**Hand-over note: welding positioner, after the dealer visit**

The customer is a regional dealer in welding equipment. Its buyers are job shops that weld frames, buckets and tanks, and turn them by crane today. They want each seam flat in front of the welder. The dealer would take forty single-axis welding positioners a year, each a powered headstock facing an idle tailstock. It sells in the middle of the market: price counts, but so does a long life.

**Work**
- 1000 kg, shared about evenly by both ends, with its centre up to 150 mm off the axis; 1500 N m.
- 0.2 to 1.2 rpm, either way, without end. Nothing may sink when the power fails.
- 500 to 1750 mm between the faceplates, reset by one person without a crane.
- Work 1300 mm across must swing clear. The axis may be no higher than 1100 mm.

**Fixtures the shops already own**
- The driven end is a 64 mm neck, the other a 90 mm round with a 64 mm neck in it. Both are lowered in from above.
- They are driven through M16 bolts, eight places on a 330 mm circle.
- They grow about 2 mm in length as they heat.

**Site**
- A bay 3.5 m by 1.0 m for the machine itself, leads and swinging work apart, on uneven concrete that may be drilled. The set must weigh under 1000 kg for the delivery lorry.
- 400 V, three phases and neutral, 16 A. Grinding dust everywhere: electrical units to IP54.
- Welding at 600 A, 35 % duty, with the return taken through the machine and not through its bearings.
- Emergency stops on the machine and in the welder's hand. Finger gaps of 25 mm to ISO 13854 beside turning faces.
- Spatter ruins faceplates. The dealer wants to stock them and change them on site without touching the bearings.

**Our side**
We are a small machine builder. Nothing as large as a complete stand fits on our milling machine, and there is no money for patterns or moulds that serve only this product.

# The design

**What the load asks**

The offset load needs 1000 x 9.81 x 0.15 = 1472 N m, so the 1500 N m rating leaves little over. Each end carries 4.9 kN. Holding the work from one side only would put 9810 N x 0.875 m = 8.6 kN m on one spindle with the longest work. Two stands avoid that, and the drive has only the offset to turn.

**Taking a fixture from the crane**

Bolting both ends rigidly would make the crane driver line up two bolt circles, and would trap the 2 mm of growth. Instead the head end drops into a C45 cup with a U 65 mm wide for the 64 mm neck, whose floor puts it on the axis. The tail end lies on two 150 mm rollers, on which it can turn and slide. At the head, M16 bolts carry the torque, not the weight; at the tail, a pin that can slide in one of the holes takes the faceplate along.

Upside down, the work hangs from a 25 mm latch over each neck. A sprung 16 mm bolt snaps into the latch, and its handle turns into a notch that it can enter only when the bolt is home. The bolt carries half the end load: 2450 N / 200 mm² = 12 MPa in shear, and 2450 N x 6 mm / 402 mm³ = 37 MPa in bending, where 42CrMo4 yields at 650.

The tail faceplate must stay rollers down during loading. A pin in a hole would be bent if someone forgot it, so a brass-tipped M12 hand screw presses on the plain rim. A hard 5.5 N m on its knob gives about 2.3 kN, and 2.3 kN x 0.3 x 0.1875 m = 130 N m. With the offset load that makes 1602 N m. The drive can slip it: it gives 1610 at top speed, and half as much again for a minute.

**Turning slowly, and not sinking back**

A 0.37 kW four-pole motor gives 2.58 N m. Behind it are a 12:1 helical pre-stage, a 20:1 worm and a 5:1 spur pair, 1200:1 in all. With the worm at 60 % and the gears at 91 %, the faceplate gets 2.58 x 1200 x 0.60 x 0.91 = 1690 N m. At 1.2 rpm the motor runs at 1440 rpm, where its power allows about 1610 N m.

A self-locking worm is tempting, but it is at most 50 % efficient. The same motor and ratio would then give 1410 N m, which is too little. I take a two-start worm and a 5 N m spring-applied brake, good for 5 x 1200 = 6000 N m.

The spur pair keeps the bought reducer small: it sees 300 N m against its rated 450. The pair is module 4, 18 and 90 teeth, at 216 mm centres. The tooth force is 1500 / 0.18 / cos 20° = 8.9 kN, so a flanged bearing steadies the pinion's free end. The bull gear is cut from heat-treated 42CrMo4 plate.

**One spindle for both ends**

Both stands use the same 42CrMo4 spindle, pedestals, bearings and caps, which doubles the batch to eighty spindles a year. The tail's load has the longer lever. It acts 110 mm in front of the faceplate, about 202 mm from the front bearing: 4905 N x 0.202 m = 991 N m. Even the 51 mm left between the two gear keyways would see only 76 MPa. At the head the tooth force brings the bending there to about the same, and the rated torque adds 58 MPa of shear. Both reverse with each turn, so fatigue at the keyways and circlip grooves has still to be worked out.

A 32014 taper roller bearing sits in front and a 30212 at the rear. One bored housing would need a casting or a long boring job. Separate 44 mm pedestals are plate work, with bore and foot milled in one set-up. They are clocked square and bolted, the lock nut sets the preload, and only then are the dowel holes reamed through the pedestal and into the top plate.

The S355 faceplates are 375 mm across and 34 mm thick. A 70 mm register centres them, and eight M12 screws from the front carry 8 x 40 kN x 0.15 x 0.05 m = 2400 N m by friction. The dowels only clock the plate and slip into 10.05 mm holes, so any plate fits any spindle.

Behind a turning plate a finger needs 25 mm, or no way in. The tail faceplate has 26 mm, but its spindle flange would turn 6 mm from the cover, so a collar on the front cap fills the gap behind the flange to 3 mm. At the head, hood and top plate stand only 6 mm behind the faceplate. A 3 mm sheet, screwed to the top plate's front edge, leaves 3 mm there. The ends of the head's two posts stand 2 mm out of the plate, though, and pass the sheet with only 1 mm. That is too little for a sheet held only along its foot, so the posts must be shortened until they end flush. Open M16 holes would still pass that gap, so set screws close all eight in each plate. A shop takes out only those that its fixture needs.

**Stands that never see the milling machine**

The stands are laser-cut and folded S235: a 6 mm column, 380 x 716 mm, on a flared base. Welding leaves the top uneven. A welded-on top would have to be milled with the whole stand, so a separate 24 mm plate is ground, drilled and held by six countersunk M12. The pedestals stand on it and put the axis at 1000 mm. Set screws in the head's foot and in the track's sleepers take up the floor before grouting.

**A tailstock that rolls, then stands still**

A tailstock moved between floor sockets would need a crane for each setting. This one rolls on four wheels. Its front axle is 142 mm ahead of the faceplate and the load 110 mm, so the load falls 32 mm inside the wheelbase and its weight does not tip the carriage.

Two grooved rails would bind on any gauge error. The near wheels guide on a 30 mm round rail; the far ones have a flat tread 34 mm wide on a 20 mm bar, which takes 7 mm each way. Two M20 studs reach under a slotted channel and clamp the carriage. Shoes on the carriage limit how far the channel can be pulled up.

The tailstock weighs about 370 kg. At a walking pace of 1 m/s it brings 370 x 1² / 2 = 185 J to the end of the track, where bare steel stops would suit only a bump of about 0.2 m/s. Its two leading wheels therefore run into foam buffers, 80 mm across and 120 mm long, with 93 J for each. The buffer is bought to take 150 J at 5 kN when pressed to half its length. The wheel covers two thirds of its face, which would leave 100 J at 3.3 kN if it were flat. It is round and grooved, so the 93 J are not shown: a flat striker ahead of the wheels, or a larger buffer, must be settled before release. At 3.3 kN each, the two buffers push 0.44 m below the tailstock's centre of mass and lift its rear wheels, until the slack rear clamp catches under the channel with (6.6 x 0.44 - 3.6 x 0.26) / 0.645 = about 3 kN. Tightening the clamp pulls harder.

**Welding current and cables**

A slit copper ring on the head spindle and a 40 x 32 mm copper-graphite brush lead the current to an insulated socket, rated 600 A at 35 % duty. The brush sits in a phenolic block, which insulates it from the frame.

No cable runs to the turning spindles. Motor and brake cables plug in, run down behind the column and enter the cabinet from below. The cabinet hangs on the headstock's back to keep the bay narrow. Either emergency stop removes motor torque through two channels and drops the brake.

**Building and servicing**

Each spindle is built up with its pedestals on the bench and lowered on to its top plate. The sheet that fills the head's gap is screwed on, faceplates follow, then the drive on its bracket: backlash is set, the bracket bolted, and its dowel holes reamed. The hood goes on before the motor. Last, the tailstock is lowered over its clamp studs and the two axes are aligned.

A hatch in the hood's back reaches brush, rear cap and lock nut. To change a faceplate, the latch and the cup or rollers come off first, then eight screws; the bearings stay shut.

**Check against the brief**

- 1000 kg at 150 mm, 1500 N m: calculated at 1610 to 1690 N m over the speed range, but with assumed efficiencies. The reducer's maker must confirm at least 56 % for the worm, or the motor must grow. A loaded test follows.
- 0.2 to 1.2 rpm: the motor runs at 240 to 1440 rpm, either way and without end, as no cable turns. There is no encoder, so steadiness at the low end is to be tested.
- Holding without power: met, 6000 N m against 1472.
- 500 to 1750 mm: met, between buffered end stops; that one person can push the tailstock is to be tested, and so is a bump at walking pace, once the buffers are settled.
- Swing: met. The clamp studs, 266 mm high, leave 1468 mm for 1300.
- Axis height: met, 1000 mm of 1100.
- Bay: met with the cabinet door shut, about 3.2 m by 0.90 m. The door needs up to 3.7 m as it swings open, and at its stop it reaches about 0.6 m to one side of the axis, outside the bay. The buyer must say whether it may open there for service.
- Mass: estimated at 810 kg, to be weighed.
- Fixture growth: the tail end slides on its rollers, but the 25 mm latch lies in its neck, which must be at least 27 mm long. The buyer must give that length.
- Welding return: met on rating. The bearings are not insulated, so a return clamp put on the frame by mistake would send current through them. This stays open: a return lead with a coupler in place of the clamp must be supplied, and is not in the model yet.
- IP54: met by the bought cabinet, motor and motor plugs. Pendant, door controls and mains plug are still to be confirmed.
- Emergency stops: met, on the cabinet door and on the pendant.
- Supply: met, 2.9 A at peak for the inverter and 0.5 A beside it, of 16 A.
- Long life: the bull gear's flanks bear 700 MPa, of 1000 for a million turns, or nearly 14000 hours at 1.2 rpm. The spindle's fatigue has still to be worked out, and wear of brush, bushes and worm is to be tested.
- Finger gaps: missed in one place. The tail faceplate has 26 mm to the top plate and 25 mm from rim to bracket, and the gaps behind the tail's spindle flange and the head faceplate are filled to 3 mm. But the hand screw, slackened by two turns, stands 3.5 mm from the rim. This place needs its own risk assessment, and fixture bolts must not stand out behind the plate. Before release the hand screw must be replaced by a clamp that draws back 25 mm and that the drive can still slip. How it draws back, and what limits its force, has still to be worked out; the model has the hand screw. The head's posts must also be shortened by 2 mm before release, or they may rub on the sheet behind them; the model has the long ones.
- Faceplates from stock: met; posts and roller pins are pressed in and come with the plate. Pedestals and drive bracket, reamed in place, stay with their own stand.
- Price: not costed. No piece needs a pattern or mould.

design.py (build123d, millimetres) builds the pieces and their assembly, and ends with product, the parts list, where each made piece names the folder of its shop programs. Its other words: bodies: what moves as one, the first standing still; joins: how the copies of a body hold; joints: a tree, each at 0 in the pose drawn; stops: copies that meet at the end of a range; couples: gears, screws, belts and cables; followers: pushed along until they touch; springs: their two ends; cables: drawn only; order: each copy with the way it comes from, and how far; show: about six seconds of the product at work; stands: false if it is held, hung or bolted down; mounted: what a wall, door or bench holds; beside: lies by the product; carries: the load of its use; yearly: how many are made in a year; spec: the ratings, loads, sizes and flows of such a product; turn: leaves its place by turning; drives: what moves each axis; tools: tool points with their payload; tolerances: datums, sizes and fits that matter, by piece. Part 1 of 4:

FILE: design.py
"""Single-axis headstock and tailstock welding positioner for 1000 kg: 1500 N m, 0.2 to 1.2 rpm, 500 to 1750 between the faceplates."""
import math
from functools import cache

from build123d import *


# ---- Main sizes. x = 0 is the front of the headstock's faceplate.
AXIS_Z = 1000
FACE_D, FACE_T = 375, 34
GAP, GAP_MIN, GAP_MAX = 1696, 500, 1750  # between the faceplates: as set, and the ends of the travel
PAYLOAD, LOAD_OFFSET, TORQUE, TOP_RPM = 1000, 150, 1500, 1.2
PITCH = {4: 0.7, 5: 0.8, 6: 1, 8: 1.25, 10: 1.5, 12: 1.75, 16: 2, 20: 2.5}  # ISO metric coarse
CLEAR = {4: 4.5, 5: 5.5, 6: 6.6, 8: 9, 10: 11, 12: 13.5, 16: 17.5, 20: 22}  # clearance holes
WASHER = {8: (8.4, 16, 1.6), 12: (13, 24, 2.5), 16: (17, 30, 3), 20: (21, 37, 3)}  # ISO 7089
NUT_H = {6: 5.2, 8: 6.8, 16: 14.8, 20: 18}  # ISO 4032
COUNTERSINK = {4: 9.2, 10: 22.6, 12: 27.1}  # for ISO 10642 heads, which lie 0.1 deep
POINT, JIG_POINT = (0.5 / math.tan(math.radians(angle / 2)) for angle in (140, 118))  # a carbide and a high-speed steel drill's point, per mm of diameter
LEAD_IN = 0.5
EDGE_BREAK, CORNER_R = 0.5, 2  # on the cut edges, hole mouths and plate corners that a hand meets

# ---- Carriage and track
CARRIAGE_X = -GAP - 155
DECK_L, DECK_W, DECK_T, DECK_Z = 750, 892, 10, 196
WHEELBASE, GAUGE = 595, 720
WHEEL_D, WHEEL_W, TREAD_D, GROOVE_R = 135, 44, 120, 15.5
FLOATING_GROOVE_W = 34  # the near wheels guide; the far ones have a flat tread that takes 7 of gauge error each way
RAIL_D = 30
FLAT_RAIL_W = 20  # the far rail is a flat bar on edge, as high as the round one, so that the flat treads bear along a line
SLEEPER_L, SLEEPER_W, SLEEPER_T, SLEEPERS = 870, 75, 10, 5
BUFFER_D, BUFFER_L, BUFFER_STUD = 80, 120, (12, 14)  # foam; two of them take the 185 J of the tailstock at 1 m/s
TRACK_L = GAP_MAX - GAP_MIN + WHEELBASE + WHEEL_D + 2 * BUFFER_L
TRACK_X = CARRIAGE_X - (GAP_MAX - GAP) - (WHEELBASE + WHEEL_D) / 2 - BUFFER_L + TRACK_L / 2
SLEEPER_PITCH = (TRACK_L - SLEEPER_W) / (SLEEPERS - 1)
SLEEPER_ANCHOR_Y = (240, 412)  # for M12 floor anchors; the inner pair holds the channel down against the clamps
SLEEPER_JACK_Y, SLEEPER_JACK = 315, (12, 12)  # set screws level the track on steel pads before it is grouted
STOP_W, STOP_H, STOP_T = 80, 150, 15  # each carries a buffer; bare, they would bear the carriage only at 0.2 m/s
CHANNEL_W, CHANNEL_H, CHANNEL_SLOT, CHANNEL_T = 184, 52, 44, 6
BEND_R = {2: 2, 6: 8}  # inside radius for each thickness that is folded
AXLE_Z = SLEEPER_T + RAIL_D + TREAD_D / 2
SIDE_T, SIDE_LOW, SIDE_RELIEF_L, SIDE_RELIEF_H = 12, 60, 430, 18
SIDE_SCREW_PITCH = 345
EDGE_BAR_W, EDGE_BAR_H = 25, 50
SIDE_SCREW_Z = DECK_Z - DECK_T - EDGE_BAR_H / 2
WHEEL_PLATE_Y, WHEEL_PLATE_T, WHEEL_PLATE_LOW = 303, 12, 70
CROSS_T = 10
DECK_WINDOW = (320, 540)  # under the column
AXLE_END_D, AXLE_PROUD = 50, 3
WHEEL_BEARING, WHEEL_PRESS = (25, 52, 15), 0.01  # 6205; its outer ring turns, so the seat is M7 and takes retaining compound
RING_FACE_D = 32  # bears on the 6205's inner ring only
CIRCLIP_GROOVE_D, CIRCLIP_GROOVE_W, CIRCLIP_T = 55, 2.15, 2  # DIN 472 52 x 2
AXLE_SPACER_L = GAUGE / 2 - WHEEL_BEARING[2] - WHEEL_PLATE_Y - WHEEL_PLATE_T
AXLE_SPACER_BORE, AXLE_THREAD_L = 25.2, 33
TOMMY_D, TOMMY_Z = 10, 50  # a bar holds the axle while its nut is turned
CLAMP_X, STUD_TOP, STUD_TIP_D = 348, 266, 16
CLAMP_PLATE = (110, 140, 20)  # runs under the channel's lips, clear of its bends
CLAMP_KEY, CLAMP_KEY_X = (12, CHANNEL_SLOT - 3, 12), -47  # rides in the channel's slot, so that the plate cannot turn with its nut
CLAMP_PLATE_Z = SLEEPER_T + CHANNEL_H - CHANNEL_T - CLAMP_PLATE[2]
# Each nut bears on the deck, and pulls the carriage down on its rails with 4 to 5 kN while the channel springs up by the shoe's gap (150 MPa in a sleeper).
# The lips then meet the shoe, which is part of the carriage, and the rest of the nut's 35 kN pinches them: the two clamps hold 9 kN along the track without play.
CLAMP_SHOE, CLAMP_SLEEVE, SHOE_GAP = (76, 120, 25), (22, 30), 1  # the shoes are welded in a jig from the axle holes, so that the gap holds to 0.5 along the track
CLAMP_SHOE_Z = SLEEPER_T + CHANNEL_H + SHOE_GAP
CROSS_X = CLAMP_X - CLAMP_SLEEVE[1] / 2 - 1 - CROSS_T  # close by the sleeve, which leaves room for the axle nuts and their socket
CROSS_LOW = CLAMP_SHOE_Z + CLAMP_SHOE[2]
STUD_THREAD, CLAMP_TURNS, KEEPER = (186, 220), 2, (4, 30)  # heights of the M20 thread; a spring pin keeps the nut on

# ---- Stands
TOP_Z, TOP_T, TOP_L, TOP_W = 915, 24, 424, 760
TOP_SCREW_Y = (-325, 0, 325)  # a welded stand is too large for the mill, so its top plate is ground flat, drilled and then screwed on
COLUMN_L, COLUMN_W, COLUMN_T = 380, 716, 6
COLUMN_NOTCH, COLUMN_NICK_R = (160, 6), 5  # weld reliefs in the top and bottom edges of the sides
FRONT_NICK_PITCH = 460  # and in the bottom edge of the front
HEAD_X, TAIL_X = 252, 272  # middle of each column, behind its faceplate
BASE_H, BASE_L, BASE_W, BASE_SIDE_T, BASE_WALL_T, FLARE_R = 253, 392, 722, 10, 8, 270
HEAD_TOE, TAIL_TOE = (280, 53), (405, 45)  # where each flare ends
FOOT_L, FOOT_W, FOOT_T, FOOT_R = 590, 860, 15, 25
FOOT_WAIST, FOOT_PAD_W = 480, 170
FOOT_WINDOW = (300, 620)
FOOT_ANCHORS = (510, 790)  # for M16 floor anchors
FOOT_JACKS, FOOT_JACK = (410, 790), (16, 16)  # set screws bring the head's axis into line with the tail's before the foot is grouted
HEAD_COLUMN_H = TOP_Z - TOP_T - FOOT_T - BASE_H
TAIL_COLUMN_H = TOP_Z - TOP_T - DECK_Z - BASE_H
RIB_L, RIB_H, RIB_T, RIB_TAP_DEPTH = 680, 40, 25, 26  # welded inside the column's front and back, and dressed flush with its edge
RIB_X = (COLUMN_L - RIB_T) / 2 - COLUMN_T
COVER_T, COVER_FLANGE, COVER_HOLE = 2, 26, 7
HOOD = (338, 560, 305)
TAIL_COVER = (335, 300, 175)
COVER_SCREW_PITCH, COVER_SCREW_OUT = 240, 16
HOOD_SLOT, TAIL_COVER_SLOT = 130, 126
GAP_PLATE, GAP_SCREW_Y, GAP_TAP_DEPTH = (395, 3), (-130, -45, 45, 130), 8  # a sheet that leaves 3 behind the head faceplate, too narrow for a finger
WIPER_W, WIPER_T, COLLAR_D, COLLAR_T, SEAL_GRIP = 160, 10, 190, 3, 0.6  # felt and rubber shut the hood round the spindle and the motor
GREASE_PLUG = (20, 24, 1.5, 6)  # hole, head, its height and fingers; a grease gun reaches the head's front bearing through it
TAIL_PLUG = (90, 100, 5, 24)  # on the axis, in the tail cover's back
HOOD_BACK_T, HOOD_BACK_PROUD = 6, 2
HATCH, HATCH_Y, HATCH_LAP = (400, 265), 45, 20  # open down to the top plate, for brush, grease, rear cap and lock nut
CLIP_Y, CLIP_Z, CABLE_NOTCH = 318, (830, 480), (17, 28)  # the motor's two cables are clipped down the column's back, beside the cabinet
CABLE_Y, DRIP_Z = (170, 215), 390  # where they rise into the cabinet
BOND_Y, BOND_Z = 15, 350  # the frame's earth screw

# ---- Spindle, the same in both stands; its z runs back from the faceplate's front
SPINDLE_D, NECK_D, FLANGE_D, FLANGE_T, REGISTER_D, REGISTER_H = 70, 80, 124, 20, 70, 8  # a key passes the flange to the front cap's screws
# It steps down toward the rear, so that each cone, seal and hub passes clear of every seat but its own, and rides on to that by a cone of 1 in 4.
FRONT_TRACK_D, GEAR_SEAT_D, COLLECTOR_BORE, REAR_TRACK_D, REAR_D, STEP_SLOPE = 68, 65, 63, 62, 60, 4
SEAT_FIT, COLLECTOR_PLAY, REGISTER_PLAY = 0.01, 0.03, 0.03  # k5 under cones and gear, which go on warm
FLANGE_PCD, FLANGE_SCREWS, FLANGE_COUNTERBORE = 100, 8, (20, 13)  # the faceplate is screwed on from the front
BEARING_OD, BEARING_T, BEARING_C = 110, 25, 19  # 32014 in front
REAR_BEARING_T, REAR_BEARING_B = 23.75, 22  # 30212 at the rear, whose cup fits the same pedestal
CAGE_ROOM, SHOULDER_D, GREASE_ROOM = 105, 100, 6  # the cages need 105 across in front of the cup and 5 free behind it
CUP_SEAT_D = BEARING_OD - 0.03  # N7, since the cup of a preloaded pair must not creep
SEAL_OD, INNER_SEAL_OD, SEAL_W, LIP_PLAY = 100, 90, 10, 4  # DIN 3760 80 x 100 x 10, 68 x 90 x 10 and 62 x 90 x 10
FRONT_Z, REAR_Z = 79, 345  # outer faces of the two pedestals
NUT_THREAD_L, LOCK_NUT, TAB_T, TAB_W = 16, (73, 80, 11), 1.5, 8  # KM12 (face, outside, width) on M60 x 2, with MB12
PEDESTAL_T, PEDESTAL_R, PEDESTAL_W, EAR_H, PEDESTAL_FLAT = 44, 80, 290, 35, 75
PEDESTAL_H = AXIS_Z - TOP_Z
PEDESTAL_BOLT_Y, PEDESTAL_DOWEL_Y = 105, 132  # the dowels stand in the ears, where a drill reaches them from above
SEAL_BORE_DEPTH, NIPPLE_DEPTH, NIPPLE_TAP_DEPTH = BEARING_T + GREASE_ROOM + SEAL_W, BEARING_T + GREASE_ROOM / 2, 8
LIP_D, INNER_LIP_D = NECK_D + LIP_PLAY, FRONT_TRACK_D + LIP_PLAY
CAP_D, CAP_T, CAP_SPIGOT, CAP_PCD, CAP_SCREWS, CAP_DOME_D, CAP_DOME_H, CAP_ROOM = 149, 14, 2, 135, 6, 115, 26, 21  # the caps bear no bearing load
CAP_COLLAR = (120, 8)  # on the front caps; it leaves 3 behind the spindle's flange, too narrow for a finger
GEAR_CIRCLIP, POST_CIRCLIP = (62, 2.65, 2.5, 6.3, 7.8), (30.3, 1.6, 1.5, 3.6, 5.2)  # DIN 471 65 and 32: groove, its width, thickness, back and lugs
DOWEL_D, DOWEL_L, DOWEL_SEAT = 10, 24, 9.98  # m6, pressed into the smaller hole
# The register alone centres a faceplate, and its eight screws carry 2400 N m by friction (40 kN each, 0.15).
# Its two dowels clock it, and are a slip fit in the spindle's flange, with room for the positions of the holes in both pieces.
DOWEL_SLIP, DOWEL_POSITION = 10.05, 0.02
# Pedestals and drive bracket are aligned and bolted down first. Each dowel hole is then drilled and reamed H7 through both pieces in one pass, and a pull dowel driven in.
PULL_DOWEL_D, PEDESTAL_DOWEL_L, BRACKET_DOWEL_L = DOWEL_D + 0.01, 50, 32  # ISO 8735, m6

# ---- Drive: 12 : 1 helical pre-stage, 20 : 1 two-start worm and 5 : 1 spur pair
# The flanks bear 700 MPa at 1500 N m and 860 at peak. The bull gear is cut from plate heat-treated to 300 HB, which bears 1000 for the million turns of its life.
MODULE, GEAR_TEETH, PINION_TEETH, GEAR_W, PINION_W, BACKLASH = 4, 90, 18, 49, 55, 0.1
ROOT_FILLET = 0.6 * MODULE
PRE_RATIO, WORM_RATIO = 12, 20
GEAR_Z = FRONT_Z + PEDESTAL_T + 4
GEAR_HOLE_D, GEAR_HOLE_PCD, GEAR_HOLES = 76, 225, 6
GEAR_KEY, PINION_KEY = (18, 11, 45, 7, 4.4), (10, 8, 80, 5, 3.3)  # DIN 6885 B and A: width, height, length, depth in shaft and hub
KEYSEAT_R = 4.5  # small corners keep the keyways clear of the seal's lead-in
GEAR_KEYSEAT = (*GEAR_KEY[:2], GEAR_KEY[2] + 2 * KEYSEAT_R, GEAR_KEY[3])  # two square-ended keys bear 170 MPa, and 260 at peak
GEAR_SLOT = (GEAR_W + 6, 350)
CENTRES, PINION_ANGLE = MODULE * (GEAR_TEETH + PINION_TEETH) / 2, 30
PINION_Y = CENTRES * math.cos(math.radians(PINION_ANGLE))
PINION_Z = AXIS_Z + CENTRES * math.sin(math.radians(PINION_ANGLE))
WORM_OFFSET, REDUCER_R, REDUCER_W, REDUCER_SPIGOT, REDUCER_PCD = 90, 88, 114, 110, 130  # size 90 worm reducer
HUB_BORE, HUB_D, HUB_L, PINION_COLLAR = 35, 50, 140, 3
PINION_SHANK_D, PINION_SHANK_L = HUB_BORE - 0.03, HUB_L - 2
STUB_D, STUB_L = 25, 62  # runs in a flanged bearing, so that the 8.9 kN on the teeth does not overhang the reducer
FLANGED_L, FLANGED_W, FLANGED_T, FLANGED_H, FLANGED_PITCH, FLANGED_HOLE = 130, 68, 14, 27, 99, 16  # UCFL205
INSERT_D, INSERT_L, INSERT_Z = 33.7, 34.1, 1.7  # its inner ring
END_WASHER = (48, 6)
MOTOR_Y, MOTOR_Z, PRE_STAGE_H = PINION_Y - WORM_OFFSET, 1272, 72
MOTOR_FLANGE_D, MOTOR_PCD, MOTOR_SPIGOT, MOTOR_SHAFT = 160, 130, 110, 14  # IEC 71 B5
MOTOR_D, FINS_FROM, FINS_TO, MOTOR_L = 146, 56, 181, 300
UPRIGHT_T, UPRIGHT_W, UPRIGHT_R, UPRIGHT_FROM = 15, 148, 28, 132
UPRIGHT_PLATE, UPRIGHT_SEAT = 18, REDUCER_R + 2  # milled to its thickness as far down as the reducer reaches
UPRIGHT_X = HEAD_X - REDUCER_W / 2 - UPRIGHT_T
FRONT_UPRIGHT_X, FRONT_UPRIGHT_W, FRONT_UPRIGHT_TOP = 100, 76, 70
BRACKET_X, BRACKET_Y, BRACKET_T = (45, 368), (UPRIGHT_FROM - 2, 274), 18
BRACKET_NOTCH, BRACKET_RELIEF = (121, UPRIGHT_X, 190), (77, 298, PEDESTAL_W / 2 + 3)  # for the bull gear, and for the pedestals' ears
BRACKET_BOLTS = [(61, 146), (82, 250), (352, 165), (322, 250)]
BRACKET_DOWELS = [(107, 255), (352, 230)]  # they keep the backlash as it is set, and bear the 10 kN that pushes the pinion out of mesh
GUSSET = (100, 75, 10)

# ---- Welding return for 600 A at 35 % duty
BRUSH_BOX, BRUSH_L, BRUSH_PLAY, BRUSH_TAIL_D = (40, 32, 6.5), 35, 0.3, 17
COLLECTOR_D, COLLECTOR_L, COLLECTOR_SLIT = 100, 78, 2  # it slides on, and two M6 screws draw it shut on the dry, bare seat with 4 MPa
COLLECTOR_SCREW_AT, COLLECTOR_SCREW_PITCH, COLLECTOR_SEAT_W, COLLECTOR_TAP_DEPTH = (11, 41), 59, 15, 26  # one on each side of the brush's track
CONICAL_WASHER = (6.4, 14, 1.5, 1.7)  # DIN 6796, as fitted; it keeps the grip as the copper warms
COLLECTOR_Z = GEAR_Z + GEAR_W + 11
BRUSH_X = COLLECTOR_Z + COLLECTOR_L / 2
HOLDER_W, HOLDER_L, HOLDER_H, HOLDER_SIDE, HOLDER_Y = 90, 60, 115, 32, -COLLECTOR_D / 2 - 5
HOLDER_SCREWS = [(45, 15), (45, 45)]  # beside and along the brush
BRUSH_CAP, BRUSH_CAP_PITCH = (60, 60, 5), 44
WELDING_LUG = (13, 26, 4.5, 18, 44, 28)  # hole, width, thickness, barrel, its length and its offset
SOCKET_Y, SOCKET_Z, SOCKET_HOLE, SOCKET_FLAT, SOCKET_STUD = -226, AXIS_Z - WELDING_LUG[5], 31, 14, 34
BRUSH_SPRING = (2.5, 30, 5.5, 50)  # wire, outside, active coils, free length: 60 N on a new brush, 30 N when 10 is worn off
BRUSH_SPRING_L = -HOLDER_Y + HOLDER_L - COLLECTOR_D / 2 - BRUSH_L

# ---- Faceplates and latches; their z runs forward from the faceplate's front
# The fixture's trunnions carry its weight. Its driving foot is bolted to four M16 holes of the head faceplate; a sliding pin in one takes the tail faceplate along.
FIXTURE_PCD, FIXTURE_HOLES = 330, 8
HOLE_SCREW, HOLE_SCREW_SUNK = (16, 30), 2  # set screws close the holes that no fixture uses
TRUNNION_NECK_D, TRUNNION_D = 64, 90  # the fixture's ends
CUP_D, CUP_L, CUP_BACK, CUP_RIM, CUP_SPIGOT = 130, 88, 35, 17, (40, 8)
NECK_PLAY, CUP_FLARE = 0.5, (10, 30)  # each side of the trunnion's neck; depth and angle of the U's mouth
CUP_SPIGOT_PLAY, CUP_DOWEL_Y = 0.03, -38
POST_D, POST_X, POST_TENON, TENON_L, PRESS = 38, 125, 32, 23, 0.05  # ground tenons in bored holes
PIN_WASHER, PIN_TAP_DEPTH = (52, 10), 22  # a countersunk M12 screw draws each of the tail's posts and pins on to its shoulder
PIN_RECESS = (53, 10.2)  # washers and screws lie sunk, so that the 26 mm behind the faceplate stay clear for a finger (ISO 13854)
HEAD_TENON_L, POST_RECESS = 36, (46, 4)  # the head's posts are kept by sunk circlips; their ends stand 2 proud and pass the gap plate with only 1, so they are still to be shortened
HEAD_POST_L, TAIL_POST_L = 58, 92
LATCH_T, ARM_R, TONGUE_W, TONGUE_LOW, NOTCH_TOP, LATCH_PLAY = 25, 29, 96, 21, 62, 1
PIVOT_D, PIVOT_BUSH_D, PIVOT_BUSH_L, PIVOT_JOURNAL_L, PIVOT_THREAD_L = 20, 23, 20, LATCH_T - 2, 30
PIVOT_WASHER, DISC_SPRING = (17, 50, 3), (16.3, 31.5, 1.75, 1.95)  # the nut sets the spring from 2.45 high to 1.95: 3.7 kN, 12.6 N m of drag against the latch's 8.8
HEAD_LATCH_OPEN, TAIL_LATCH_OPEN = 237.6, 158.1  # where each latch comes to lie
BOLT_D, BOLT_L, BOLT_NOSE, BOLT_TRAVEL, BOLT_BORE_L, HANDLE_BACK = 16, 55, 11, 12, 72, 22
BOLT_BORE_D, BOLT_BUSH = 16.25, (BOLT_D, 18, 15)  # a dry-running bush in the post's mouth takes the side load
BOLT_SPRING = (1.1, 14, 8, 46)  # wire, outside, active coils, free length: 16 N shut, 26 N drawn
BOLT_SPRING_L = BOLT_BORE_L - BOLT_L + BOLT_NOSE
BOLT_RAMP, BOLT_RAMP_ANGLE = BOLT_NOSE - LATCH_PLAY + 0.3, 35  # depth, and slope to the path of the closing latch, which pushes the bolt back
HANDLE_D, HANDLE_L, HANDLE_HEAD, HANDLE_THREAD_L, HANDLE_RELIEF = 10, 20, (16, 7), 13, (6.25, 2.8)  # shoulder screw ISO 7379
HANDLE_TURN = round(math.degrees(math.acos(HANDLE_D / BOLT_BORE_D)), 1)  # into its notch, where nothing can draw the bolt; it goes in only if the bolt is home
HANDLE_SEAT_D, HANDLE_SEAT_X, HANDLE_SLOT_W = 12, -6, 10.5
REST_PIN_Y = (POST_D + DOWEL_D) / 2  # lands on the lock post and lines the bolt up with its hole
ROLLER_D, ROLLER_WAIST_D, ROLLER_L, ROLLER_FLANGE, ROLLER_FROM = 150, 124, 63, 10, 79
ROLLER_X = 76
ROLLER_Y = -math.sqrt(((ROLLER_D + TRUNNION_D) / 2) ** 2 - ROLLER_X ** 2)
ROLLER_PIN_D, ROLLER_TENON, ROLLER_BUSH, ROLLER_RECESS = 50, 40, (30, 34, 25), (56, 11)
ROLLER_JOURNAL_L = ROLLER_L - ROLLER_RECESS[1] + 0.5

# ---- Index clamp
# A brass-tipped hand screw bears on the tail faceplate's plain rim, and holds it, rollers down, against the open latch's 17 N m while the work is craned in.
# 2.5 N m on its knob holds 29 N m. If it is left tight, the rim slips under it: a hard 5.5 N m gives 130 N m at most, of the 218 that the drive has to spare, and 150 MPa in the bracket.
INDEX_D, INDEX_L, INDEX_TIP, INDEX_TURNS = 12, 60, (8.5, 3), 2
INDEX_KNOB, INDEX_HUB, INDEX_ANCHOR = (50, 34), (20, 17), 18
INDEX_GAP = 25  # between rim and bracket, for a finger (ISO 13854)
INDEX_BRACKET_T, INDEX_BOSS_R, INDEX_FOOT, INDEX_EAR, INDEX_BOLT_X = 25, 20, (62, 280), (95, 30), (120, 260)
INDEX_X, INDEX_Y = FACE_T / 2, -(FACE_D / 2 + INDEX_GAP + INDEX_BRACKET_T)  # on the bracket's outer face, on the far side

# ---- Cabinet; its x runs across the machine, y up and z toward the door
CABINET, DOOR_T, CABINET_WALL = (600, 400, 250), 18, 1.5
CABINET_Z, CABINET_BOLTS, CABINET_SPACER = 685, (540, 340), (25, 30)
CABINET_X = HEAD_X + COLUMN_L / 2 + CABINET_SPACER[1]
SPACER_SPIGOT, SPACER_TAP_DEPTH = (10, 5), 16
PANEL, PANEL_Z, PANEL_SCREWS = (500, 340, 5), 14, (460, 300)
DIN_X, DIN_Y, DIN_L, DIN_SCREW_PITCH = -70, 30, 350, 330
TERMINALS, BREAKER, SUPPLY = (-205, 50, 50, 45), (-142, 72, 85, 70), (-82, 40, 90, 100)  # x, width, height, depth
SAFETY, CONTACTORS, CONTROLS = (-46, 22.5, 100, 115), [(x, 45, 77, 85) for x in (-8, 38)], (83, 42, 70, 55)
FILTER, INVERTER, DEVICE_TAB = (133, 45, 120, 70), (202, 72, 145, 130), 8
EARTH_AT = [(-225, -90), (160, 143), (-45, -160)]  # one screw each for the supply, the door and the frame
LEDGE, LEDGE_Z, LEDGE_LIP = (145, 2), 202, 16
GLAND_X, GLAND_Z = (BOND_Y, 60, 115) + CABLE_Y, 180  # frame's earth, pendant, supply, motor, brake and fan
LEDGE_SCREWS = [(174 * (k - 1.5), z) for k in range(4) for z in (145, 215)]
DOOR_AT = {"isolator": (-190, 110), "display": (-40, 110), "reset": (90, 110), "stop": (180, 110), "latch": (-265, 0), "pendant": (60, -50), "earth": (201, 50)}
HINGE, DOOR_OPEN = (306, 241, 130), 120  # x and z of its axis, and half the distance between the two hinges
DOOR_STUD = (6, 14)  # the door's earth stud, welded on and kept bare

LOW = (Align.CENTER, Align.CENTER, Align.MIN)
HIGH = (Align.CENTER, Align.CENTER, Align.MAX)


# ================================================================ features
def circle_of(pcd, count, start=0):
    return [(pcd / 2 * math.cos(a), pcd / 2 * math.sin(a)) for a in (math.radians(start + 360 * k / count) for k in range(count))]


def corners(width, height):
    return [(i * width / 2, j * height / 2) for i in (-1, 1) for j in (-1, 1)]


def turned(*profile, mode=Mode.ADD):
    """Revolves a half section of (diameter, z) points about Z."""
    with BuildSketch(Plane.XZ) as section:
        Polygon(*[(d / 2, z) for d, z in profile], align=None)
    revolve(section.sketch, Axis.Z, mode=mode)


def blind(d, depth, point=POINT):
    """A drilled hole with its point, down from each place in force."""
    Cylinder(d / 2, depth, align=HIGH, mode=Mode.SUBTRACT)
    with Locations((0, 0, -depth)):
        Cone(0, d / 2, d * point, align=HIGH, mode=Mode.SUBTRACT)


def tap_drill(d):
    return round(d - PITCH[d] + 0.01, 1)


def tap_drill_depth(d, depth):
    return depth + 2 * PITCH[d]


def tapped(d, depth):
    """A blind tapped hole, down from each place in force."""
    Cylinder(d / 2, depth, align=HIGH, mode=Mode.SUBTRACT)
    blind(tap_drill(d), tap_drill_depth(d, depth))


def tapped_open(d, depth):
    """Drilled right through, and tapped to the depth."""
    Cylinder(d / 2, depth, align=HIGH, mode=Mode.SUBTRACT)
    Hole(tap_drill(d) / 2)


def dowel_hole(depth):
    """Reamed right through, with a lead-in, down from each place in force."""
    CounterSinkHole(DOWEL_D / 2, DOWEL_D / 2 + LEAD_IN, depth, counter_sink_angle=90)


def through(d, places, z=0):
    with Locations(*[(x, y, z) for x, y in places]):
        Hole(d / 2)


def break_outline(builder, axis=Axis.Z):
    """Chamfers the outline of a plate's two faces, or of a bar's two ends."""
    faces = builder.faces().filter_by(axis).sort_by(axis)
    chamfer(faces[0].outer_wire().edges() + faces[-1].outer_wire().edges(), EDGE_BREAK)


def break_mouth(d):
    """Countersinks a hole's mouth, down from each place in force."""
    Cone(d / 2 - EDGE_BREAK, d / 2 + EDGE_BREAK, 2 * EDGE_BREAK, align=HIGH, mode=Mode.SUBTRACT)


def break_edges(builder, *places):
    """Chamfers the edge that lies nearest to each place, and those that run on from it."""
    chamfer([builder.edges().sort_by_distance(place)[0] for place in places], EDGE_BREAK)


def on_top(places, z):
    return Locations(*[(x, y, z) for x, y in places])


def underneath(places, z):
    return Locations(*[Location((x, y, z), (180, 0, 0)) for x, y in places])


def involute_outline(teeth):
    """Spur teeth of 20 degrees, the first one centred on +x."""
    pitch_r, pressure = MODULE * teeth / 2, math.radians(20)
    base_r, tip_r, root_r = pitch_r * math.cos(pressure), pitch_r + MODULE, pitch_r - 1.25 * MODULE
    fillet_r = root_r + ROOT_FILLET * (1 if base_r > root_r else 0.7)  # where the hob's rounded tip leaves the flank
    start_r, spread = max(base_r, fillet_r), ROOT_FILLET * (0.7 if base_r > root_r else 0.55) / root_r

    def half(r):
        roll = math.acos(base_r / max(r, base_r))
        return (math.pi * MODULE / 2 - BACKLASH) / (2 * pitch_r) + math.tan(pressure) - pressure - math.tan(roll) + roll

    def at(r, angle):
        return r * math.cos(angle), r * math.sin(angle)

    step = 2 * math.pi / teeth
    with BuildLine() as tooth:
        for side in (-1, 1):
            ThreePointArc(*[at(r, side * half(r)) for r in (start_r, (2 * start_r + tip_r) / 3, tip_r)])
            if start_r > fillet_r:
                Line(at(fillet_r, side * half(fillet_r)), at(start_r, side * half(fillet_r)))
            RadiusArc(at(fillet_r, side * half(fillet_r)), at(root_r, side * (half(fillet_r) + spread)), side * ROOT_FILLET)
        ThreePointArc(*[at(tip_r, side * half(tip_r)) for side in (-1, 0, 1)])
        ThreePointArc(at(root_r, half(fillet_r) + spread), at(root_r, step / 2), at(root_r, step - half(fillet_r) - spread))
    return Face(Wire([edge.rotate(Axis.Z, 360 * k / teeth) for k in range(teeth) for edge in tooth.edges()]))


def keyseat(key, shaft_d, z, turn=0, corner=None):
    """A closed keyway in a shaft along Z, turned from its +x side; its ends are round unless a corner radius is given."""
    with BuildSketch(Plane.YZ.rotated((0, 0, turn)).offset(shaft_d / 2 - key[3])) as seat:
        with Locations((0, z)):
            if corner:
                RectangleRounded(key[0], key[2], corner)
            else:
                SlotOverall(key[2], key[0], rotation=90)
    extrude(seat.sketch, amount=key[1], mode=Mode.SUBTRACT)


def ring_groove(circlip, z):
    """A circlip's groove in a shaft along Z, from z upward."""
    root, width = circlip[:2]
    turned((root, z), (root + 6, z), (root + 6, z + width), (root, z + width), mode=Mode.SUBTRACT)


@cache
def plate(width, height, thickness):
    with BuildPart() as part:
        Box(width, height, thickness, align=(Align.CENTER, Align.MIN, Align.MIN))
    return part.part


@cache
def sleeve(bore, outside, length, lead=LEAD_IN):
    with BuildPart() as part:
        Cylinder(outside / 2, length, align=LOW)
        Hole(bore / 2)
        if lead:
            chamfer(part.edges().filter_by(GeomType.CIRCLE), lead)
    return part.part


# ================================================================ track
SLEEPER_JACKS = [(0, -SLEEPER_JACK_Y), (0, SLEEPER_JACK_Y)]
SLEEPER_ANCHORS = [(0, i * y) for i in (-1, 1) for y in SLEEPER_ANCHOR_Y]


def make_sleeper():
    with BuildPart() as sleeper:
        Box(SLEEPER_W, SLEEPER_L, SLEEPER_T, align=LOW)
        through(CLEAR[12], SLEEPER_ANCHORS)
        through(SLEEPER_JACK[0], SLEEPER_JACKS)  # M12
        break_outline(sleeper, Axis.Y)
        with on_top(SLEEPER_ANCHORS, SLEEPER_T):
            break_mouth(CLEAR[12])
    return sleeper.part


def make_rail():
    with BuildPart() as rail:
        with BuildSketch(Plane.YZ):
            Circle(RAIL_D / 2)
        extrude(amount=TRACK_L / 2, both=True)
    return rail.part


def make_flat_rail():
    with BuildPart() as rail:
        with BuildSketch(Plane.YZ):
            Rectangle(FLAT_RAIL_W, RAIL_D)
        extrude(amount=TRACK_L / 2, both=True)
    return rail.part


def make_clamp_channel():
    """One half of the slotted channel: a web on the sleepers and a lip that points inward."""
    lip, t = (CHANNEL_W - CHANNEL_SLOT) / 2, CHANNEL_T
    with BuildPart() as channel:
        with BuildSketch(Plane.YZ) as section:
            Polygon((0, 0), (t, 0), (t, CHANNEL_H - t), (lip, CHANNEL_H - t), (lip, CHANNEL_H), (0, CHANNEL_H), align=None)
            fillet(section.vertices().sort_by_distance((t, CHANNEL_H - t, 0))[0], BEND_R[t])
            fillet(section.vertices().sort_by_distance((0, CHANNEL_H, 0))[0], BEND_R[t] + t)
        extrude(amount=TRACK_L / 2, both=True)
        break_edges(channel, *[place for z in (CHANNEL_H, CHANNEL_H - t) for place in ((0, lip, z), (-TRACK_L / 2, lip / 2, z), (TRACK_L / 2, lip / 2, z))])
    return channel.part


def make_end_stop():
    with BuildPart() as stop:
        with BuildSketch():
            Rectangle(STOP_W, STOP_H - STOP_W / 2, align=(Align.CENTER, Align.MIN))
            with Locations((0, STOP_H - STOP_W / 2)):
                Circle(STOP_W / 2)
        extrude(amount=STOP_T)
        break_outline(stop)
        through(BUFFER_STUD[0], [(0, AXLE_Z)])  # M12
    return stop.part


# ================================================================ carriage
def make_deck():
    with BuildPart() as deck:
        with BuildSketch():
            RectangleRounded(DECK_L, DECK_W, CORNER_R)
            with Locations((-GAP - TAIL_X - CARRIAGE_X, 0)):
                RectangleRounded(*DECK_WINDOW, 40, mode=Mode.SUBTRACT)
            with GridLocations(2 * CLAMP_X, 0, 2, 1):
                Circle(CLEAR[20] / 2, mode=Mode.SUBTRACT)
        extrude(amount=DECK_T)
        break_outline(deck)
    return deck.part


WHEEL_PLATE_HOLES = [(i * WHEELBASE / 2, AXLE_Z - WHEEL_PLATE_LOW) for i in (-1, 1)]


def make_wheel_plate():
    with BuildPart() as wheel_plate:
        add(plate(DECK_L - 20, DECK_Z - DECK_T - WHEEL_PLATE_LOW, WHEEL_PLATE_T))
        break_outline(wheel_plate)
        through(WHEEL_BEARING[0], WHEEL_PLATE_HOLES)
    return wheel_plate.part


def make_cross_plate():
    with BuildPart() as cross_plate:
        add(plate(2 * WHEEL_PLATE_Y, DECK_Z - DECK_T - CROSS_LOW, CROSS_T))
        break_outline(cross_plate)
    return cross_plate.part


SIDE_SCREW_X = (-SIDE_SCREW_PITCH, 0, SIDE_SCREW_PITCH)


def make_edge_bar():
    with BuildPart() as bar:
        Box(DECK_L, EDGE_BAR_H, EDGE_BAR_W, align=LOW)
        break_outline(bar, Axis.X)
        through(10, [(x, 0) for x in SIDE_SCREW_X])  # M10
    return bar.part


def make_side_plate():
    """Stands under the deck's edge and guards two wheels; their axles pass through it with play."""
    with BuildPart() as side:
        with BuildSketch() as outline:
            Rectangle(DECK_L, DECK_Z - DECK_T - SIDE_LOW, align=(Align.CENTER, Align.MIN))
            fillet(outline.vertices(), CORNER_R)
            Trapezoid(SIDE_RELIEF_L + 2 * SIDE_RELIEF_H, SIDE_RELIEF_H, 45, align=(Align.CENTER, Align.MIN), mode=Mode.SUBTRACT)
        extrude(amount=SIDE_T)
        break_outline(side)
        through(AXLE_END_D + 1, [(i * WHEELBASE / 2, AXLE_Z - SIDE_LOW) for i in (-1, 1)])
        through(CLEAR[10], [(x, SIDE_SCREW_Z - SIDE_LOW) for x in SIDE_SCREW_X])
    return side.part


WHEEL_LIP_D = 46


def wheel_blank():
    """Two 6205 go in from +z against the lip."""
    seat, width, half = WHEEL_BEARING[1] - WHEEL_PRESS, WHEEL_BEARING[2], WHEEL_W / 2
    with BuildPart() as wheel:
        turned((WHEEL_LIP_D, -half), (WHEEL_D - 2, -half), (WHEEL_D, 1 - half), (WHEEL_D, half - 1), (WHEEL_D - 2, half),
               (seat + 2, half), (seat, half - 1), (seat, -width), (WHEEL_LIP_D, -width))
        with Locations((0, 0, width)):
            Cylinder(CIRCLIP_GROOVE_D / 2, CIRCLIP_GROOVE_W, align=LOW, mode=Mode.SUBTRACT)
    return wheel.part


def make_wheel():
    """Grooved for the round rail."""
    with BuildPart() as wheel:
        add(wheel_blank())
        Torus(TREAD_D / 2 + GROOVE_R, GROOVE_R, mode=Mode.SUBTRACT)
    return wheel.part


def make_floating_wheel():
    """Its flanges meet the stop buffers together with the grooved wheel's."""
    half = FLOATING_GROOVE_W / 2
    with BuildPart() as wheel:
        add(wheel_blank())
        turned((TREAD_D, -half), (WHEEL_D, -half), (WHEEL_D, half), (TREAD_D, half), mode=Mode.SUBTRACT)
    return wheel.part


AXLE_END = DECK_W / 2 + AXLE_PROUD - GAUGE / 2
AXLE_SHOULDER = WHEEL_PLATE_Y + 1 - GAUGE / 2
AXLE_TIP = AXLE_SHOULDER - AXLE_THREAD_L


def make_axle():
    """z = 0 is the middle of its wheel; the M20 nut clamps spacer and inner rings to the wheel plate."""
    seat, width, body = WHEEL_BEARING[0] - 0.02, WHEEL_BEARING[2], WHEEL_W / 2 + 3
    with BuildPart() as axle:
        turned((0, AXLE_TIP), (16, AXLE_TIP), (20, AXLE_TIP + 2), (20, AXLE_SHOULDER), (seat - 2, AXLE_SHOULDER), (seat, AXLE_SHOULDER + 1), (seat, width),
               (RING_FACE_D, width), (RING_FACE_D, body), (AXLE_END_D, body), (AXLE_END_D, AXLE_END - 1), (AXLE_END_D - 2, AXLE_END), (0, AXLE_END))
        with Locations(Location((0, 0, TOMMY_Z), (90, 0, 0))):
            Hole(TOMMY_D / 2)
    return axle.part


def make_axle_spacer():
    return sleeve(AXLE_SPACER_BORE, RING_FACE_D, AXLE_SPACER_L)


CLAMP_HOLE = 20.3


def make_clamp_plate():
    with BuildPart() as clamp:
        with BuildSketch():
            RectangleRounded(*CLAMP_PLATE[:2], 10)
        extrude(amount=CLAMP_PLATE[2])
        Hole(CLAMP_HOLE / 2)
    return clamp.part


def make_clamp_key():
    with BuildPart() as key:
        Box(*CLAMP_KEY, align=LOW)
    return key.part


def make_clamp_shoe():
    """Welded under a cross plate and its sleeve. It ends the channel's lift, so that no spanner can bend the track or overload the wheels."""
    with BuildPart() as shoe:
        with BuildSketch():
            RectangleRounded(*CLAMP_SHOE[:2], 10)
        extrude(amount=CLAMP_SHOE[2])
        Hole(CLEAR[20] / 2)
    return shoe.part


CLAMP_SLEEVE_L = DECK_Z - DECK_T - CROSS_LOW


def make_clamp_sleeve():
    """Welded between deck and shoe, it props the deck under the nut."""
    return sleeve(*CLAMP_SLEEVE, CLAMP_SLEEVE_L, 0)


KEEPER_Z = DECK_Z + WASHER[20][2] + NUT_H[20] + CLAMP_TURNS * PITCH[20] + KEEPER[0] / 2


def make_clamp_stud():
    """Welded into its plate by a plug below and a fillet on top; z is the height above the floor."""
    low, (start, end) = CLAMP_PLATE_Z + 4, STUD_THREAD
    with BuildPart() as clamp_stud:
        turned((0, low), (18, low), (20, low + 1), (20, start), (20, end - 2), (STUD_TIP_D, end), (STUD_TIP_D, STUD_TOP - 1), (STUD_TIP_D - 2, STUD_TOP), (0, STUD_TOP))
        with Locations(Location((0, 0, KEEPER_Z), (90, 0, 0))):
            Hole(KEEPER[0] / 2)
    return clamp_stud.part


# ================================================================ stands
def make_foot():
    with BuildPart() as foot:
        with BuildSketch() as outline:
            Rectangle(FOOT_WAIST, FOOT_W)
            with GridLocations(0, FOOT_W - FOOT_PAD_W, 1, 2):
                Rectangle(FOOT_L, FOOT_PAD_W)
            Rectangle(*FOOT_WINDOW, mode=Mode.SUBTRACT)
            fillet(outline.vertices(), FOOT_R)
        extrude(amount=FOOT_T)
        break_outline(foot)
        through(CLEAR[16], corners(*FOOT_ANCHORS))
        through(FOOT_JACK[0], corners(*FOOT_JACKS))  # M16
        with on_top(corners(*FOOT_ANCHORS), FOOT_T):
            break_mouth(CLEAR[16])
    return foot.part


def make_head_base_side():
    with BuildPart() as side:
        with BuildSketch():
            with BuildLine():
                Polyline((0, 0), (HEAD_TOE[0], 0), HEAD_TOE)
                RadiusArc(HEAD_TOE, (BASE_L / 2, BASE_H), FLARE_R)
                Line((BASE_L / 2, BASE_H), (0, BASE_H))
                mirror(about=Plane.YZ)
            make_face()
        extrude(amount=BASE_SIDE_T)
        break_outline(side)
    return side.part


def make_tail_base_side():
    with BuildPart() as side:
        with BuildSketch():
            with BuildLine():
                Polyline((BASE_L / 2, BASE_H), (-BASE_L / 2, BASE_H), (-BASE_L / 2, 0), (TAIL_TOE[0], 0), TAIL_TOE)
                RadiusArc(TAIL_TOE, (BASE_L / 2, BASE_H), FLARE_R)
            make_face()
        extrude(amount=BASE_SIDE_T)
        break_outline(side)
    return side.part


def make_base_wall():
    """Closes a base between its flared sides."""
    return plate(BASE_W - 2 * BASE_SIDE_T, BASE_H, BASE_WALL_T)


def column(height):
    """Front and sides folded from one sheet; it is open toward +x."""
    r = BEND_R[COLUMN_T]
    with BuildPart() as part:
        with BuildSketch() as section:
            Rectangle(COLUMN_L, COLUMN_W)
            fillet(section.vertices().group_by(Axis.X)[0], r + COLUMN_T)
            with Locations((COLUMN_L / 2 + COLUMN_T, 0)):
                RectangleRounded(2 * COLUMN_L, COLUMN_W - 2 * COLUMN_T, r, mode=Mode.SUBTRACT)
        extrude(amount=height)
        with BuildSketch(Plane.XZ):
            with Locations((0, height)):
                Rectangle(COLUMN_NOTCH[0], 2 * COLUMN_NOTCH[1])
            with GridLocations(COLUMN_NOTCH[0], 0, 2, 1):
                Circle(COLUMN_NICK_R)
        extrude(amount=COLUMN_W, both=True, mode=Mode.SUBTRACT)
        with BuildSketch(Plane.YZ):
            with GridLocations(FRONT_NICK_PITCH, 0, 2, 1):
                Circle(COLUMN_NICK_R)
        extrude(amount=-COLUMN_L, mode=Mode.SUBTRACT)
        break_edges(part, *[(COLUMN_L / 2, i * COLUMN_W / 2, height / 2) for i in (-1, 1)])
    return part.part


def make_head_column():
    return column(HEAD_COLUMN_H)


def make_tail_column():
    return column(TAIL_COLUMN_H)


BACK_CABINET_HOLES = [(y, z + CABINET_Z - FOOT_T - BASE_H) for y, z in corners(*CABINET_BOLTS)]
P_CLIP, P_CLIP_SCREW, P_CLIP_LEGS = (20, 2.3, 12), 18, 1.8  # bundle, wall and width; from the bundle to the screw; the two legs together
BACK_M5_HOLES = [(y, z - FOOT_T - BASE_H) for y, z in [(BOND_Y, BOND_Z)] + [(CLIP_Y + P_CLIP_SCREW, z) for z in CLIP_Z]]


def make_head_column_back():
    with BuildPart() as back:
        add(plate(COLUMN_W - 2 * COLUMN_T, HEAD_COLUMN_H, COLUMN_T))
        through(SPACER_SPIGOT[0] + 0.4, BACK_CABINET_HOLES)
        through(5, BACK_M5_HOLES)  # M5
    return back.part


def make_tail_column_back():
    return plate(COLUMN_W - 2 * COLUMN_T, TAIL_COLUMN_H, COLUMN_T)


def make_rib():
    with BuildPart() as rib:
        Box(RIB_T, RIB_L, RIB_H, align=HIGH)
        with on_top([(0, y) for y in TOP_SCREW_Y], 0):
            tapped_open(12, RIB_TAP_DEPTH)
    return rib.part


# The top plates' x runs back from the faceplate's front, and their top face is z = 0.
PEDESTAL_X = (FRONT_Z + PEDESTAL_T / 2, REAR_Z - PEDESTAL_T / 2)
PEDESTAL_BOLTS = [(x, i * PEDESTAL_BOLT_Y) for x in PEDESTAL_X for i in (-1, 1)]
PEDESTAL_DOWELS = [(x, i * PEDESTAL_DOWEL_Y) for x in PEDESTAL_X for i in (-1, 1)]
HOLDER_BOLTS = [(BRUSH_X + x, HOLDER_Y - y) for x, y in HOLDER_SCREWS]
INDEX_BOLTS = [(x, INDEX_Y + INDEX_BRACKET_T / 2) for x in INDEX_BOLT_X]
HOOD_X, TAIL_COVER_X = HEAD_X - TOP_L / 2 + HOOD[0] / 2, TAIL_X - TOP_L / 2 + TAIL_COVER[0] / 2
HOOD_SCREWS = [(HOOD_X + x, y) for x, y in corners(COVER_SCREW_PITCH, HOOD[1] + 2 * COVER_SCREW_OUT)]
TAIL_COVER_SCREWS = [(TAIL_COVER_X + x, y) for x, y in corners(COVER_SCREW_PITCH, TAIL_COVER[1] + 2 * COVER_SCREW_OUT)]
COVER_TAP_DEPTH, DOWEL_SUNK, TOP_DOWEL_DEPTH = 14, 14, 18


def top_screws(middle):
    return [(middle + i * RIB_X, y) for i in (-1, 1) for y in TOP_SCREW_Y]


def top_plate(middle, cover_screws):
    with BuildPart() as top:
        with Locations((middle, 0, 0)):
            Box(TOP_L, TOP_W, TOP_T, align=HIGH)
        with on_top(top_screws(middle), 0):
            CounterSinkHole(CLEAR[12] / 2, COUNTERSINK[12] / 2, counter_sink_angle=90)
        through(16, PEDESTAL_BOLTS)  # M16
        with on_top(PEDESTAL_DOWELS, 0):
            blind(DOWEL_D, TOP_DOWEL_DEPTH, JIG_POINT)
        with on_top(cover_screws, 0):
            tapped_open(6, COVER_TAP_DEPTH)
    return top.part


def dress_top_plate(top):
    uprights = top.edges().filter_by(Axis.Z).group_by(Axis.X)
    fillet(uprights[0] + uprights[-1], CORNER_R)
    break_outline(top)


def make_head_top_plate():
    with BuildPart() as top:
        add(top_plate(HEAD_X, HOOD_SCREWS))
        with BuildSketch():  # the bull gear dips through, and the cables pass the back edge
            with Locations((GEAR_Z + GEAR_W / 2, 0)):
                RectangleRounded(*GEAR_SLOT, 12)
            with Locations((HEAD_X + TOP_L / 2, CLIP_Y)):
                RectangleRounded(2 * CABLE_NOTCH[0], CABLE_NOTCH[1], 6)
        extrude(amount=-TOP_T, mode=Mode.SUBTRACT)
        dress_top_plate(top)
        through(12, BRACKET_BOLTS)  # M12
        with on_top(BRACKET_DOWELS, 0):
            blind(DOWEL_D, TOP_DOWEL_DEPTH, JIG_POINT)
        through(8, HOLDER_BOLTS)  # M8
        with Locations(*[Location((HEAD_X - TOP_L / 2, y, -TOP_T / 2), (0, -90, 0)) for y in GAP_SCREW_Y]):
            tapped(4, GAP_TAP_DEPTH)
    return top.part


def make_tail_top_plate():
    with BuildPart() as top:
        add(top_plate(TAIL_X, TAIL_COVER_SCREWS))
        dress_top_plate(top)
        through(12, INDEX_BOLTS)  # M12
    return top.part


INDEX_BOSS = (INDEX_X, AXIS_Z - TOP_Z)


def make_index_bracket():
    """Stands on edge on the tail's top plate and reaches forward beside the faceplate's rim."""
    (front, back), (shoulder, ear), (x, y), reach = INDEX_FOOT, INDEX_EAR, INDEX_BOSS, INDEX_BOSS_R / math.sqrt(2)
    with BuildPart() as bracket:
        with BuildSketch() as outline:
            Polygon((front, 0), (back, 0), (back, ear), (shoulder, ear), (x + reach, y + reach), (x - reach, y - reach), align=None)
            with Locations(INDEX_BOSS):
                Circle(INDEX_BOSS_R)
            fillet(outline.vertices().sort_by_distance((shoulder, ear, 0))[0], 15)
        extrude(amount=INDEX_BRACKET_T)
        break_outline(bracket)
        through(INDEX_D, [INDEX_BOSS])  # M12
        with Locations(*[Location((x, ear, INDEX_BRACKET_T / 2), (-90, 0, 0)) for x in INDEX_BOLT_X]):
            Hole(CLEAR[12] / 2, ear)
    return bracket.part

def cover(length, width, height):
    """Top and sides folded as a hat, with a screw flange on each side."""
    t, r = COVER_T, BEND_R[COVER_T]
    y, brim = width / 2, width / 2 + COVER_FLANGE
    with BuildPart() as part:
        with BuildSketch(Plane.YZ) as section:
            Polygon((0, height - t), (y - t, height - t), (y - t, 0), (brim, 0), (brim, t), (y, t), (y, height), (0, height), align=None)
            for corner, radius in (((y - t, height - t), r), ((y, height), r + t), ((y, t), r), ((y - t, 0), r + t)):
                fillet(section.vertices().sort_by_distance((*corner, 0))[0], radius)
            mirror(about=Plane.YZ)
        extrude(amount=length / 2, both=True)
        break_edges(part, *[place for i in (-1, 1) for place in ((i * length / 2, 0, height), (0, i * brim, t))])
        through(COVER_HOLE, corners(COVER_SCREW_PITCH, width + 2 * COVER_SCREW_OUT))
    return part.part


def cover_end(width, height, slot=0, thickness=COVER_T):
    """Welded into the hat's end; a slot lets it drop over the spindle."""
    with BuildPart() as part:
        with BuildSketch() as outline:
            Rectangle(width - 2 * COVER_T, height - COVER_T, align=(Align.CENTER, Align.MIN))
            fillet(outline.vertices().group_by(Axis.Y)[-1], BEND_R[COVER_T])
            if slot:
                SlotCenterToCenter(2 * (AXIS_Z - TOP_Z), slot, rotation=90, mode=Mode.SUBTRACT)
        extrude(amount=thickness)
    return part.part


HOOD_MOTOR_HOLE, PLUG_X = MOTOR_FLANGE_D + 6, FRONT_Z + NIPPLE_DEPTH


def make_hood():
    with BuildPart() as hood:
        add(cover(*HOOD))
        through(HOOD_MOTOR_HOLE, [(HEAD_X - HOOD_X, MOTOR_Y)])
        through(GREASE_PLUG[0], [(PLUG_X - HOOD_X, 0)])
    return hood.part


def make_hood_front():
    return cover_end(*HOOD[1:], HOOD_SLOT)


def make_flange_wiper():
    """Stands on the top plate behind the hood's slot, and rubs on the spindle's flange."""
    with BuildPart() as wiper:
        with BuildSketch():
            Circle(WIPER_W / 2)
            Rectangle(WIPER_W, AXIS_Z - TOP_Z, align=(Align.CENTER, Align.MAX))
        extrude(amount=WIPER_T)
        Hole((FLANGE_D - SEAL_GRIP) / 2)
    return wiper.part


GAP_PLATE_X, GAP_SCREWS = HEAD_X - TOP_L / 2 - GAP_PLATE[1], [(y, TOP_Z - TOP_T / 2 - AXIS_Z) for y in GAP_SCREW_Y]


def make_gap_plate():
    """About the spindle's axis; screwed to the top plate's front edge, with the hood behind it."""
    d, thickness = GAP_PLATE
    with BuildPart() as gap_plate:
        with BuildSketch():
            Circle(d / 2)
            with Locations((0, TOP_Z - TOP_T - AXIS_Z)):
                Rectangle(d, d, align=(Align.CENTER, Align.MAX), mode=Mode.SUBTRACT)
            Circle(HOOD_SLOT / 2, mode=Mode.SUBTRACT)
        extrude(amount=thickness)
        break_outline(gap_plate)
        with underneath(GAP_SCREWS, 0):
            CounterSinkHole(CLEAR[4] / 2, COUNTERSINK[4] / 2, counter_sink_angle=90)
    return gap_plate.part


def make_motor_collar():
    return sleeve(MOTOR_FLANGE_D - SEAL_GRIP, COLLAR_D, COLLAR_T, 0)


HATCH_SCREWS = [(HATCH_Y + i * (HATCH[0] + HATCH_LAP) / 2, HATCH_LAP + j * (HATCH[1] - HATCH_LAP / 2) / 2) for i in (-1, 1) for j in range(3)]


def make_hood_back():
    """A frame that takes the hatch and the welding socket; a flat keeps the socket from turning."""
    with BuildPart() as back:
        add(cover_end(*HOOD[1:], thickness=HOOD_BACK_T))
        with BuildSketch():
            with Locations((SOCKET_Y, SOCKET_Z - TOP_Z)):
                Circle(SOCKET_HOLE / 2)
            with Locations((SOCKET_Y, SOCKET_Z - TOP_Z + SOCKET_FLAT)):
                Rectangle(SOCKET_HOLE, SOCKET_HOLE, align=(Align.CENTER, Align.MIN), mode=Mode.SUBTRACT)
            with Locations((HATCH_Y, 0)):
                RectangleRounded(HATCH[0], 2 * HATCH[1], 15)
        extrude(amount=HOOD_BACK_T, mode=Mode.SUBTRACT)
        break_outline(back)
        through(6, HATCH_SCREWS)  # M6
    return back.part


def make_hatch():
    with BuildPart() as hatch:
        with BuildSketch():
            with Locations((HATCH_Y, 0)):
                RectangleRounded(HATCH[0] + 2 * HATCH_LAP, HATCH[1] + HATCH_LAP, 5, align=(Align.CENTER, Align.MIN))
        extrude(amount=COVER_T)
        break_outline(hatch)
        through(COVER_HOLE, HATCH_SCREWS)
    return hatch.part


def make_tail_cover():
    return cover(*TAIL_COVER)


def make_tail_cover_front():
    return cover_end(*TAIL_COVER[1:], TAIL_COVER_SLOT)


def make_tail_cover_back():
    with BuildPart() as back:
        add(cover_end(*TAIL_COVER[1:]))
        through(TAIL_PLUG[0], [(0, AXIS_Z - TOP_Z)])
    return back.part


# ================================================================ spindle
CAP_HOLES = circle_of(CAP_PCD, CAP_SCREWS)
CAP_TAP_DEPTH = 16


def pedestal_outline():
    with BuildSketch() as outline:
        Circle(PEDESTAL_R)
        Rectangle(2 * PEDESTAL_R, PEDESTAL_H, align=(Align.CENTER, Align.MAX))
        with Locations((0, -PEDESTAL_H)):
            Rectangle(PEDESTAL_W, EAR_H, align=(Align.CENTER, Align.MIN))
        with Locations((0, PEDESTAL_FLAT)):  # seat for the grease nipple
            Rectangle(PEDESTAL_W, PEDESTAL_R, align=(Align.CENTER, Align.MIN), mode=Mode.SUBTRACT)
        fillet(outline.vertices().filter_by(lambda v: abs(abs(v.X) - PEDESTAL_R) < 0.01 and v.Y < -1), 9)
    return outline.sketch


NIPPLE, GREASE_WAY_L = Location((0, PEDESTAL_FLAT, -NIPPLE_DEPTH), (-90, 0, 0)), PEDESTAL_FLAT - SHOULDER_D / 2 + 3


def make_pedestal():
    """Seal and bearing go in from the outer face, z = 0."""
    with BuildPart() as pedestal:
        extrude(pedestal_outline(), amount=-PEDESTAL_T)
        turned((0, 0), (BEARING_OD + 2, 0), (CUP_SEAT_D, -1), (CUP_SEAT_D, -BEARING_T), (SHOULDER_D, -BEARING_T), (SHOULDER_D, SEAL_W - SEAL_BORE_DEPTH),
               (INNER_SEAL_OD + 2, SEAL_W - SEAL_BORE_DEPTH), (INNER_SEAL_OD, SEAL_W - SEAL_BORE_DEPTH - 1), (INNER_SEAL_OD, -SEAL_BORE_DEPTH), (INNER_LIP_D, -SEAL_BORE_DEPTH),
               (INNER_LIP_D, -PEDESTAL_T), (0, -PEDESTAL_T), mode=Mode.SUBTRACT)
        with Locations(NIPPLE):
            Cylinder(6 / 2, NIPPLE_TAP_DEPTH, align=HIGH, mode=Mode.SUBTRACT)  # M6
            Cylinder(tap_drill(6) / 2, GREASE_WAY_L, align=HIGH, mode=Mode.SUBTRACT)
        with on_top(CAP_HOLES, 0):
            tapped_open(6, CAP_TAP_DEPTH)
        with Locations(Plane(origin=(0, EAR_H - PEDESTAL_H, -PEDESTAL_T / 2), x_dir=(1, 0, 0), z_dir=(0, 1, 0))):
            with GridLocations(2 * PEDESTAL_BOLT_Y, 0, 2, 1):
                Hole(CLEAR[16] / 2, EAR_H)
            with GridLocations(2 * PEDESTAL_DOWEL_Y, 0, 2, 1):
                dowel_hole(EAR_H)
    return pedestal.part


CAP_COUNTERBORE = (11, 6.5)
CAP_SPIGOT_D, CAP_SEAL_FLOOR = BEARING_OD - 0.1, CAP_T - 2.5


def cap_screw_holes():
    with on_top(CAP_HOLES, CAP_T):
        CounterBoreHole(CLEAR[6] / 2, CAP_COUNTERBORE[0] / 2, CAP_COUNTERBORE[1])


def make_front_cap():
    """Its seal's lip faces outward: it keeps dust out, and lets old grease pass."""
    collar, top = CAP_COLLAR[0], CAP_T + CAP_COLLAR[1]
    with BuildPart() as cap:
        turned((CAGE_ROOM, -CAP_SPIGOT), (CAP_SPIGOT_D - 1, -CAP_SPIGOT), (CAP_SPIGOT_D, LEAD_IN - CAP_SPIGOT), (CAP_SPIGOT_D, 0), (CAP_D, 0), (CAP_D, CAP_T - LEAD_IN),
               (CAP_D - 1, CAP_T), (collar, CAP_T), (collar, top - LEAD_IN), (collar - 1, top), (LIP_D, top), (LIP_D, CAP_SEAL_FLOOR), (SEAL_OD, CAP_SEAL_FLOOR), (SEAL_OD, CAP_SEAL_FLOOR - SEAL_W + 0.5), (CAGE_ROOM, 0))
        cap_screw_holes()
    return cap.part


def make_rear_cap():
    with BuildPart() as cap:
        turned((CAGE_ROOM, -CAP_SPIGOT), (CAP_SPIGOT_D - 1, -CAP_SPIGOT), (CAP_SPIGOT_D, LEAD_IN - CAP_SPIGOT), (CAP_SPIGOT_D, 0), (CAP_D, 0), (CAP_D, CAP_T - LEAD_IN),
               (CAP_D - 1, CAP_T), (CAP_DOME_D, CAP_T), (CAP_DOME_D, CAP_DOME_H - 1), (CAP_DOME_D - 2, CAP_DOME_H), (0, CAP_DOME_H), (0, CAP_ROOM), (CAGE_ROOM, CAP_ROOM))
        cap_screw_holes()
    return cap.part
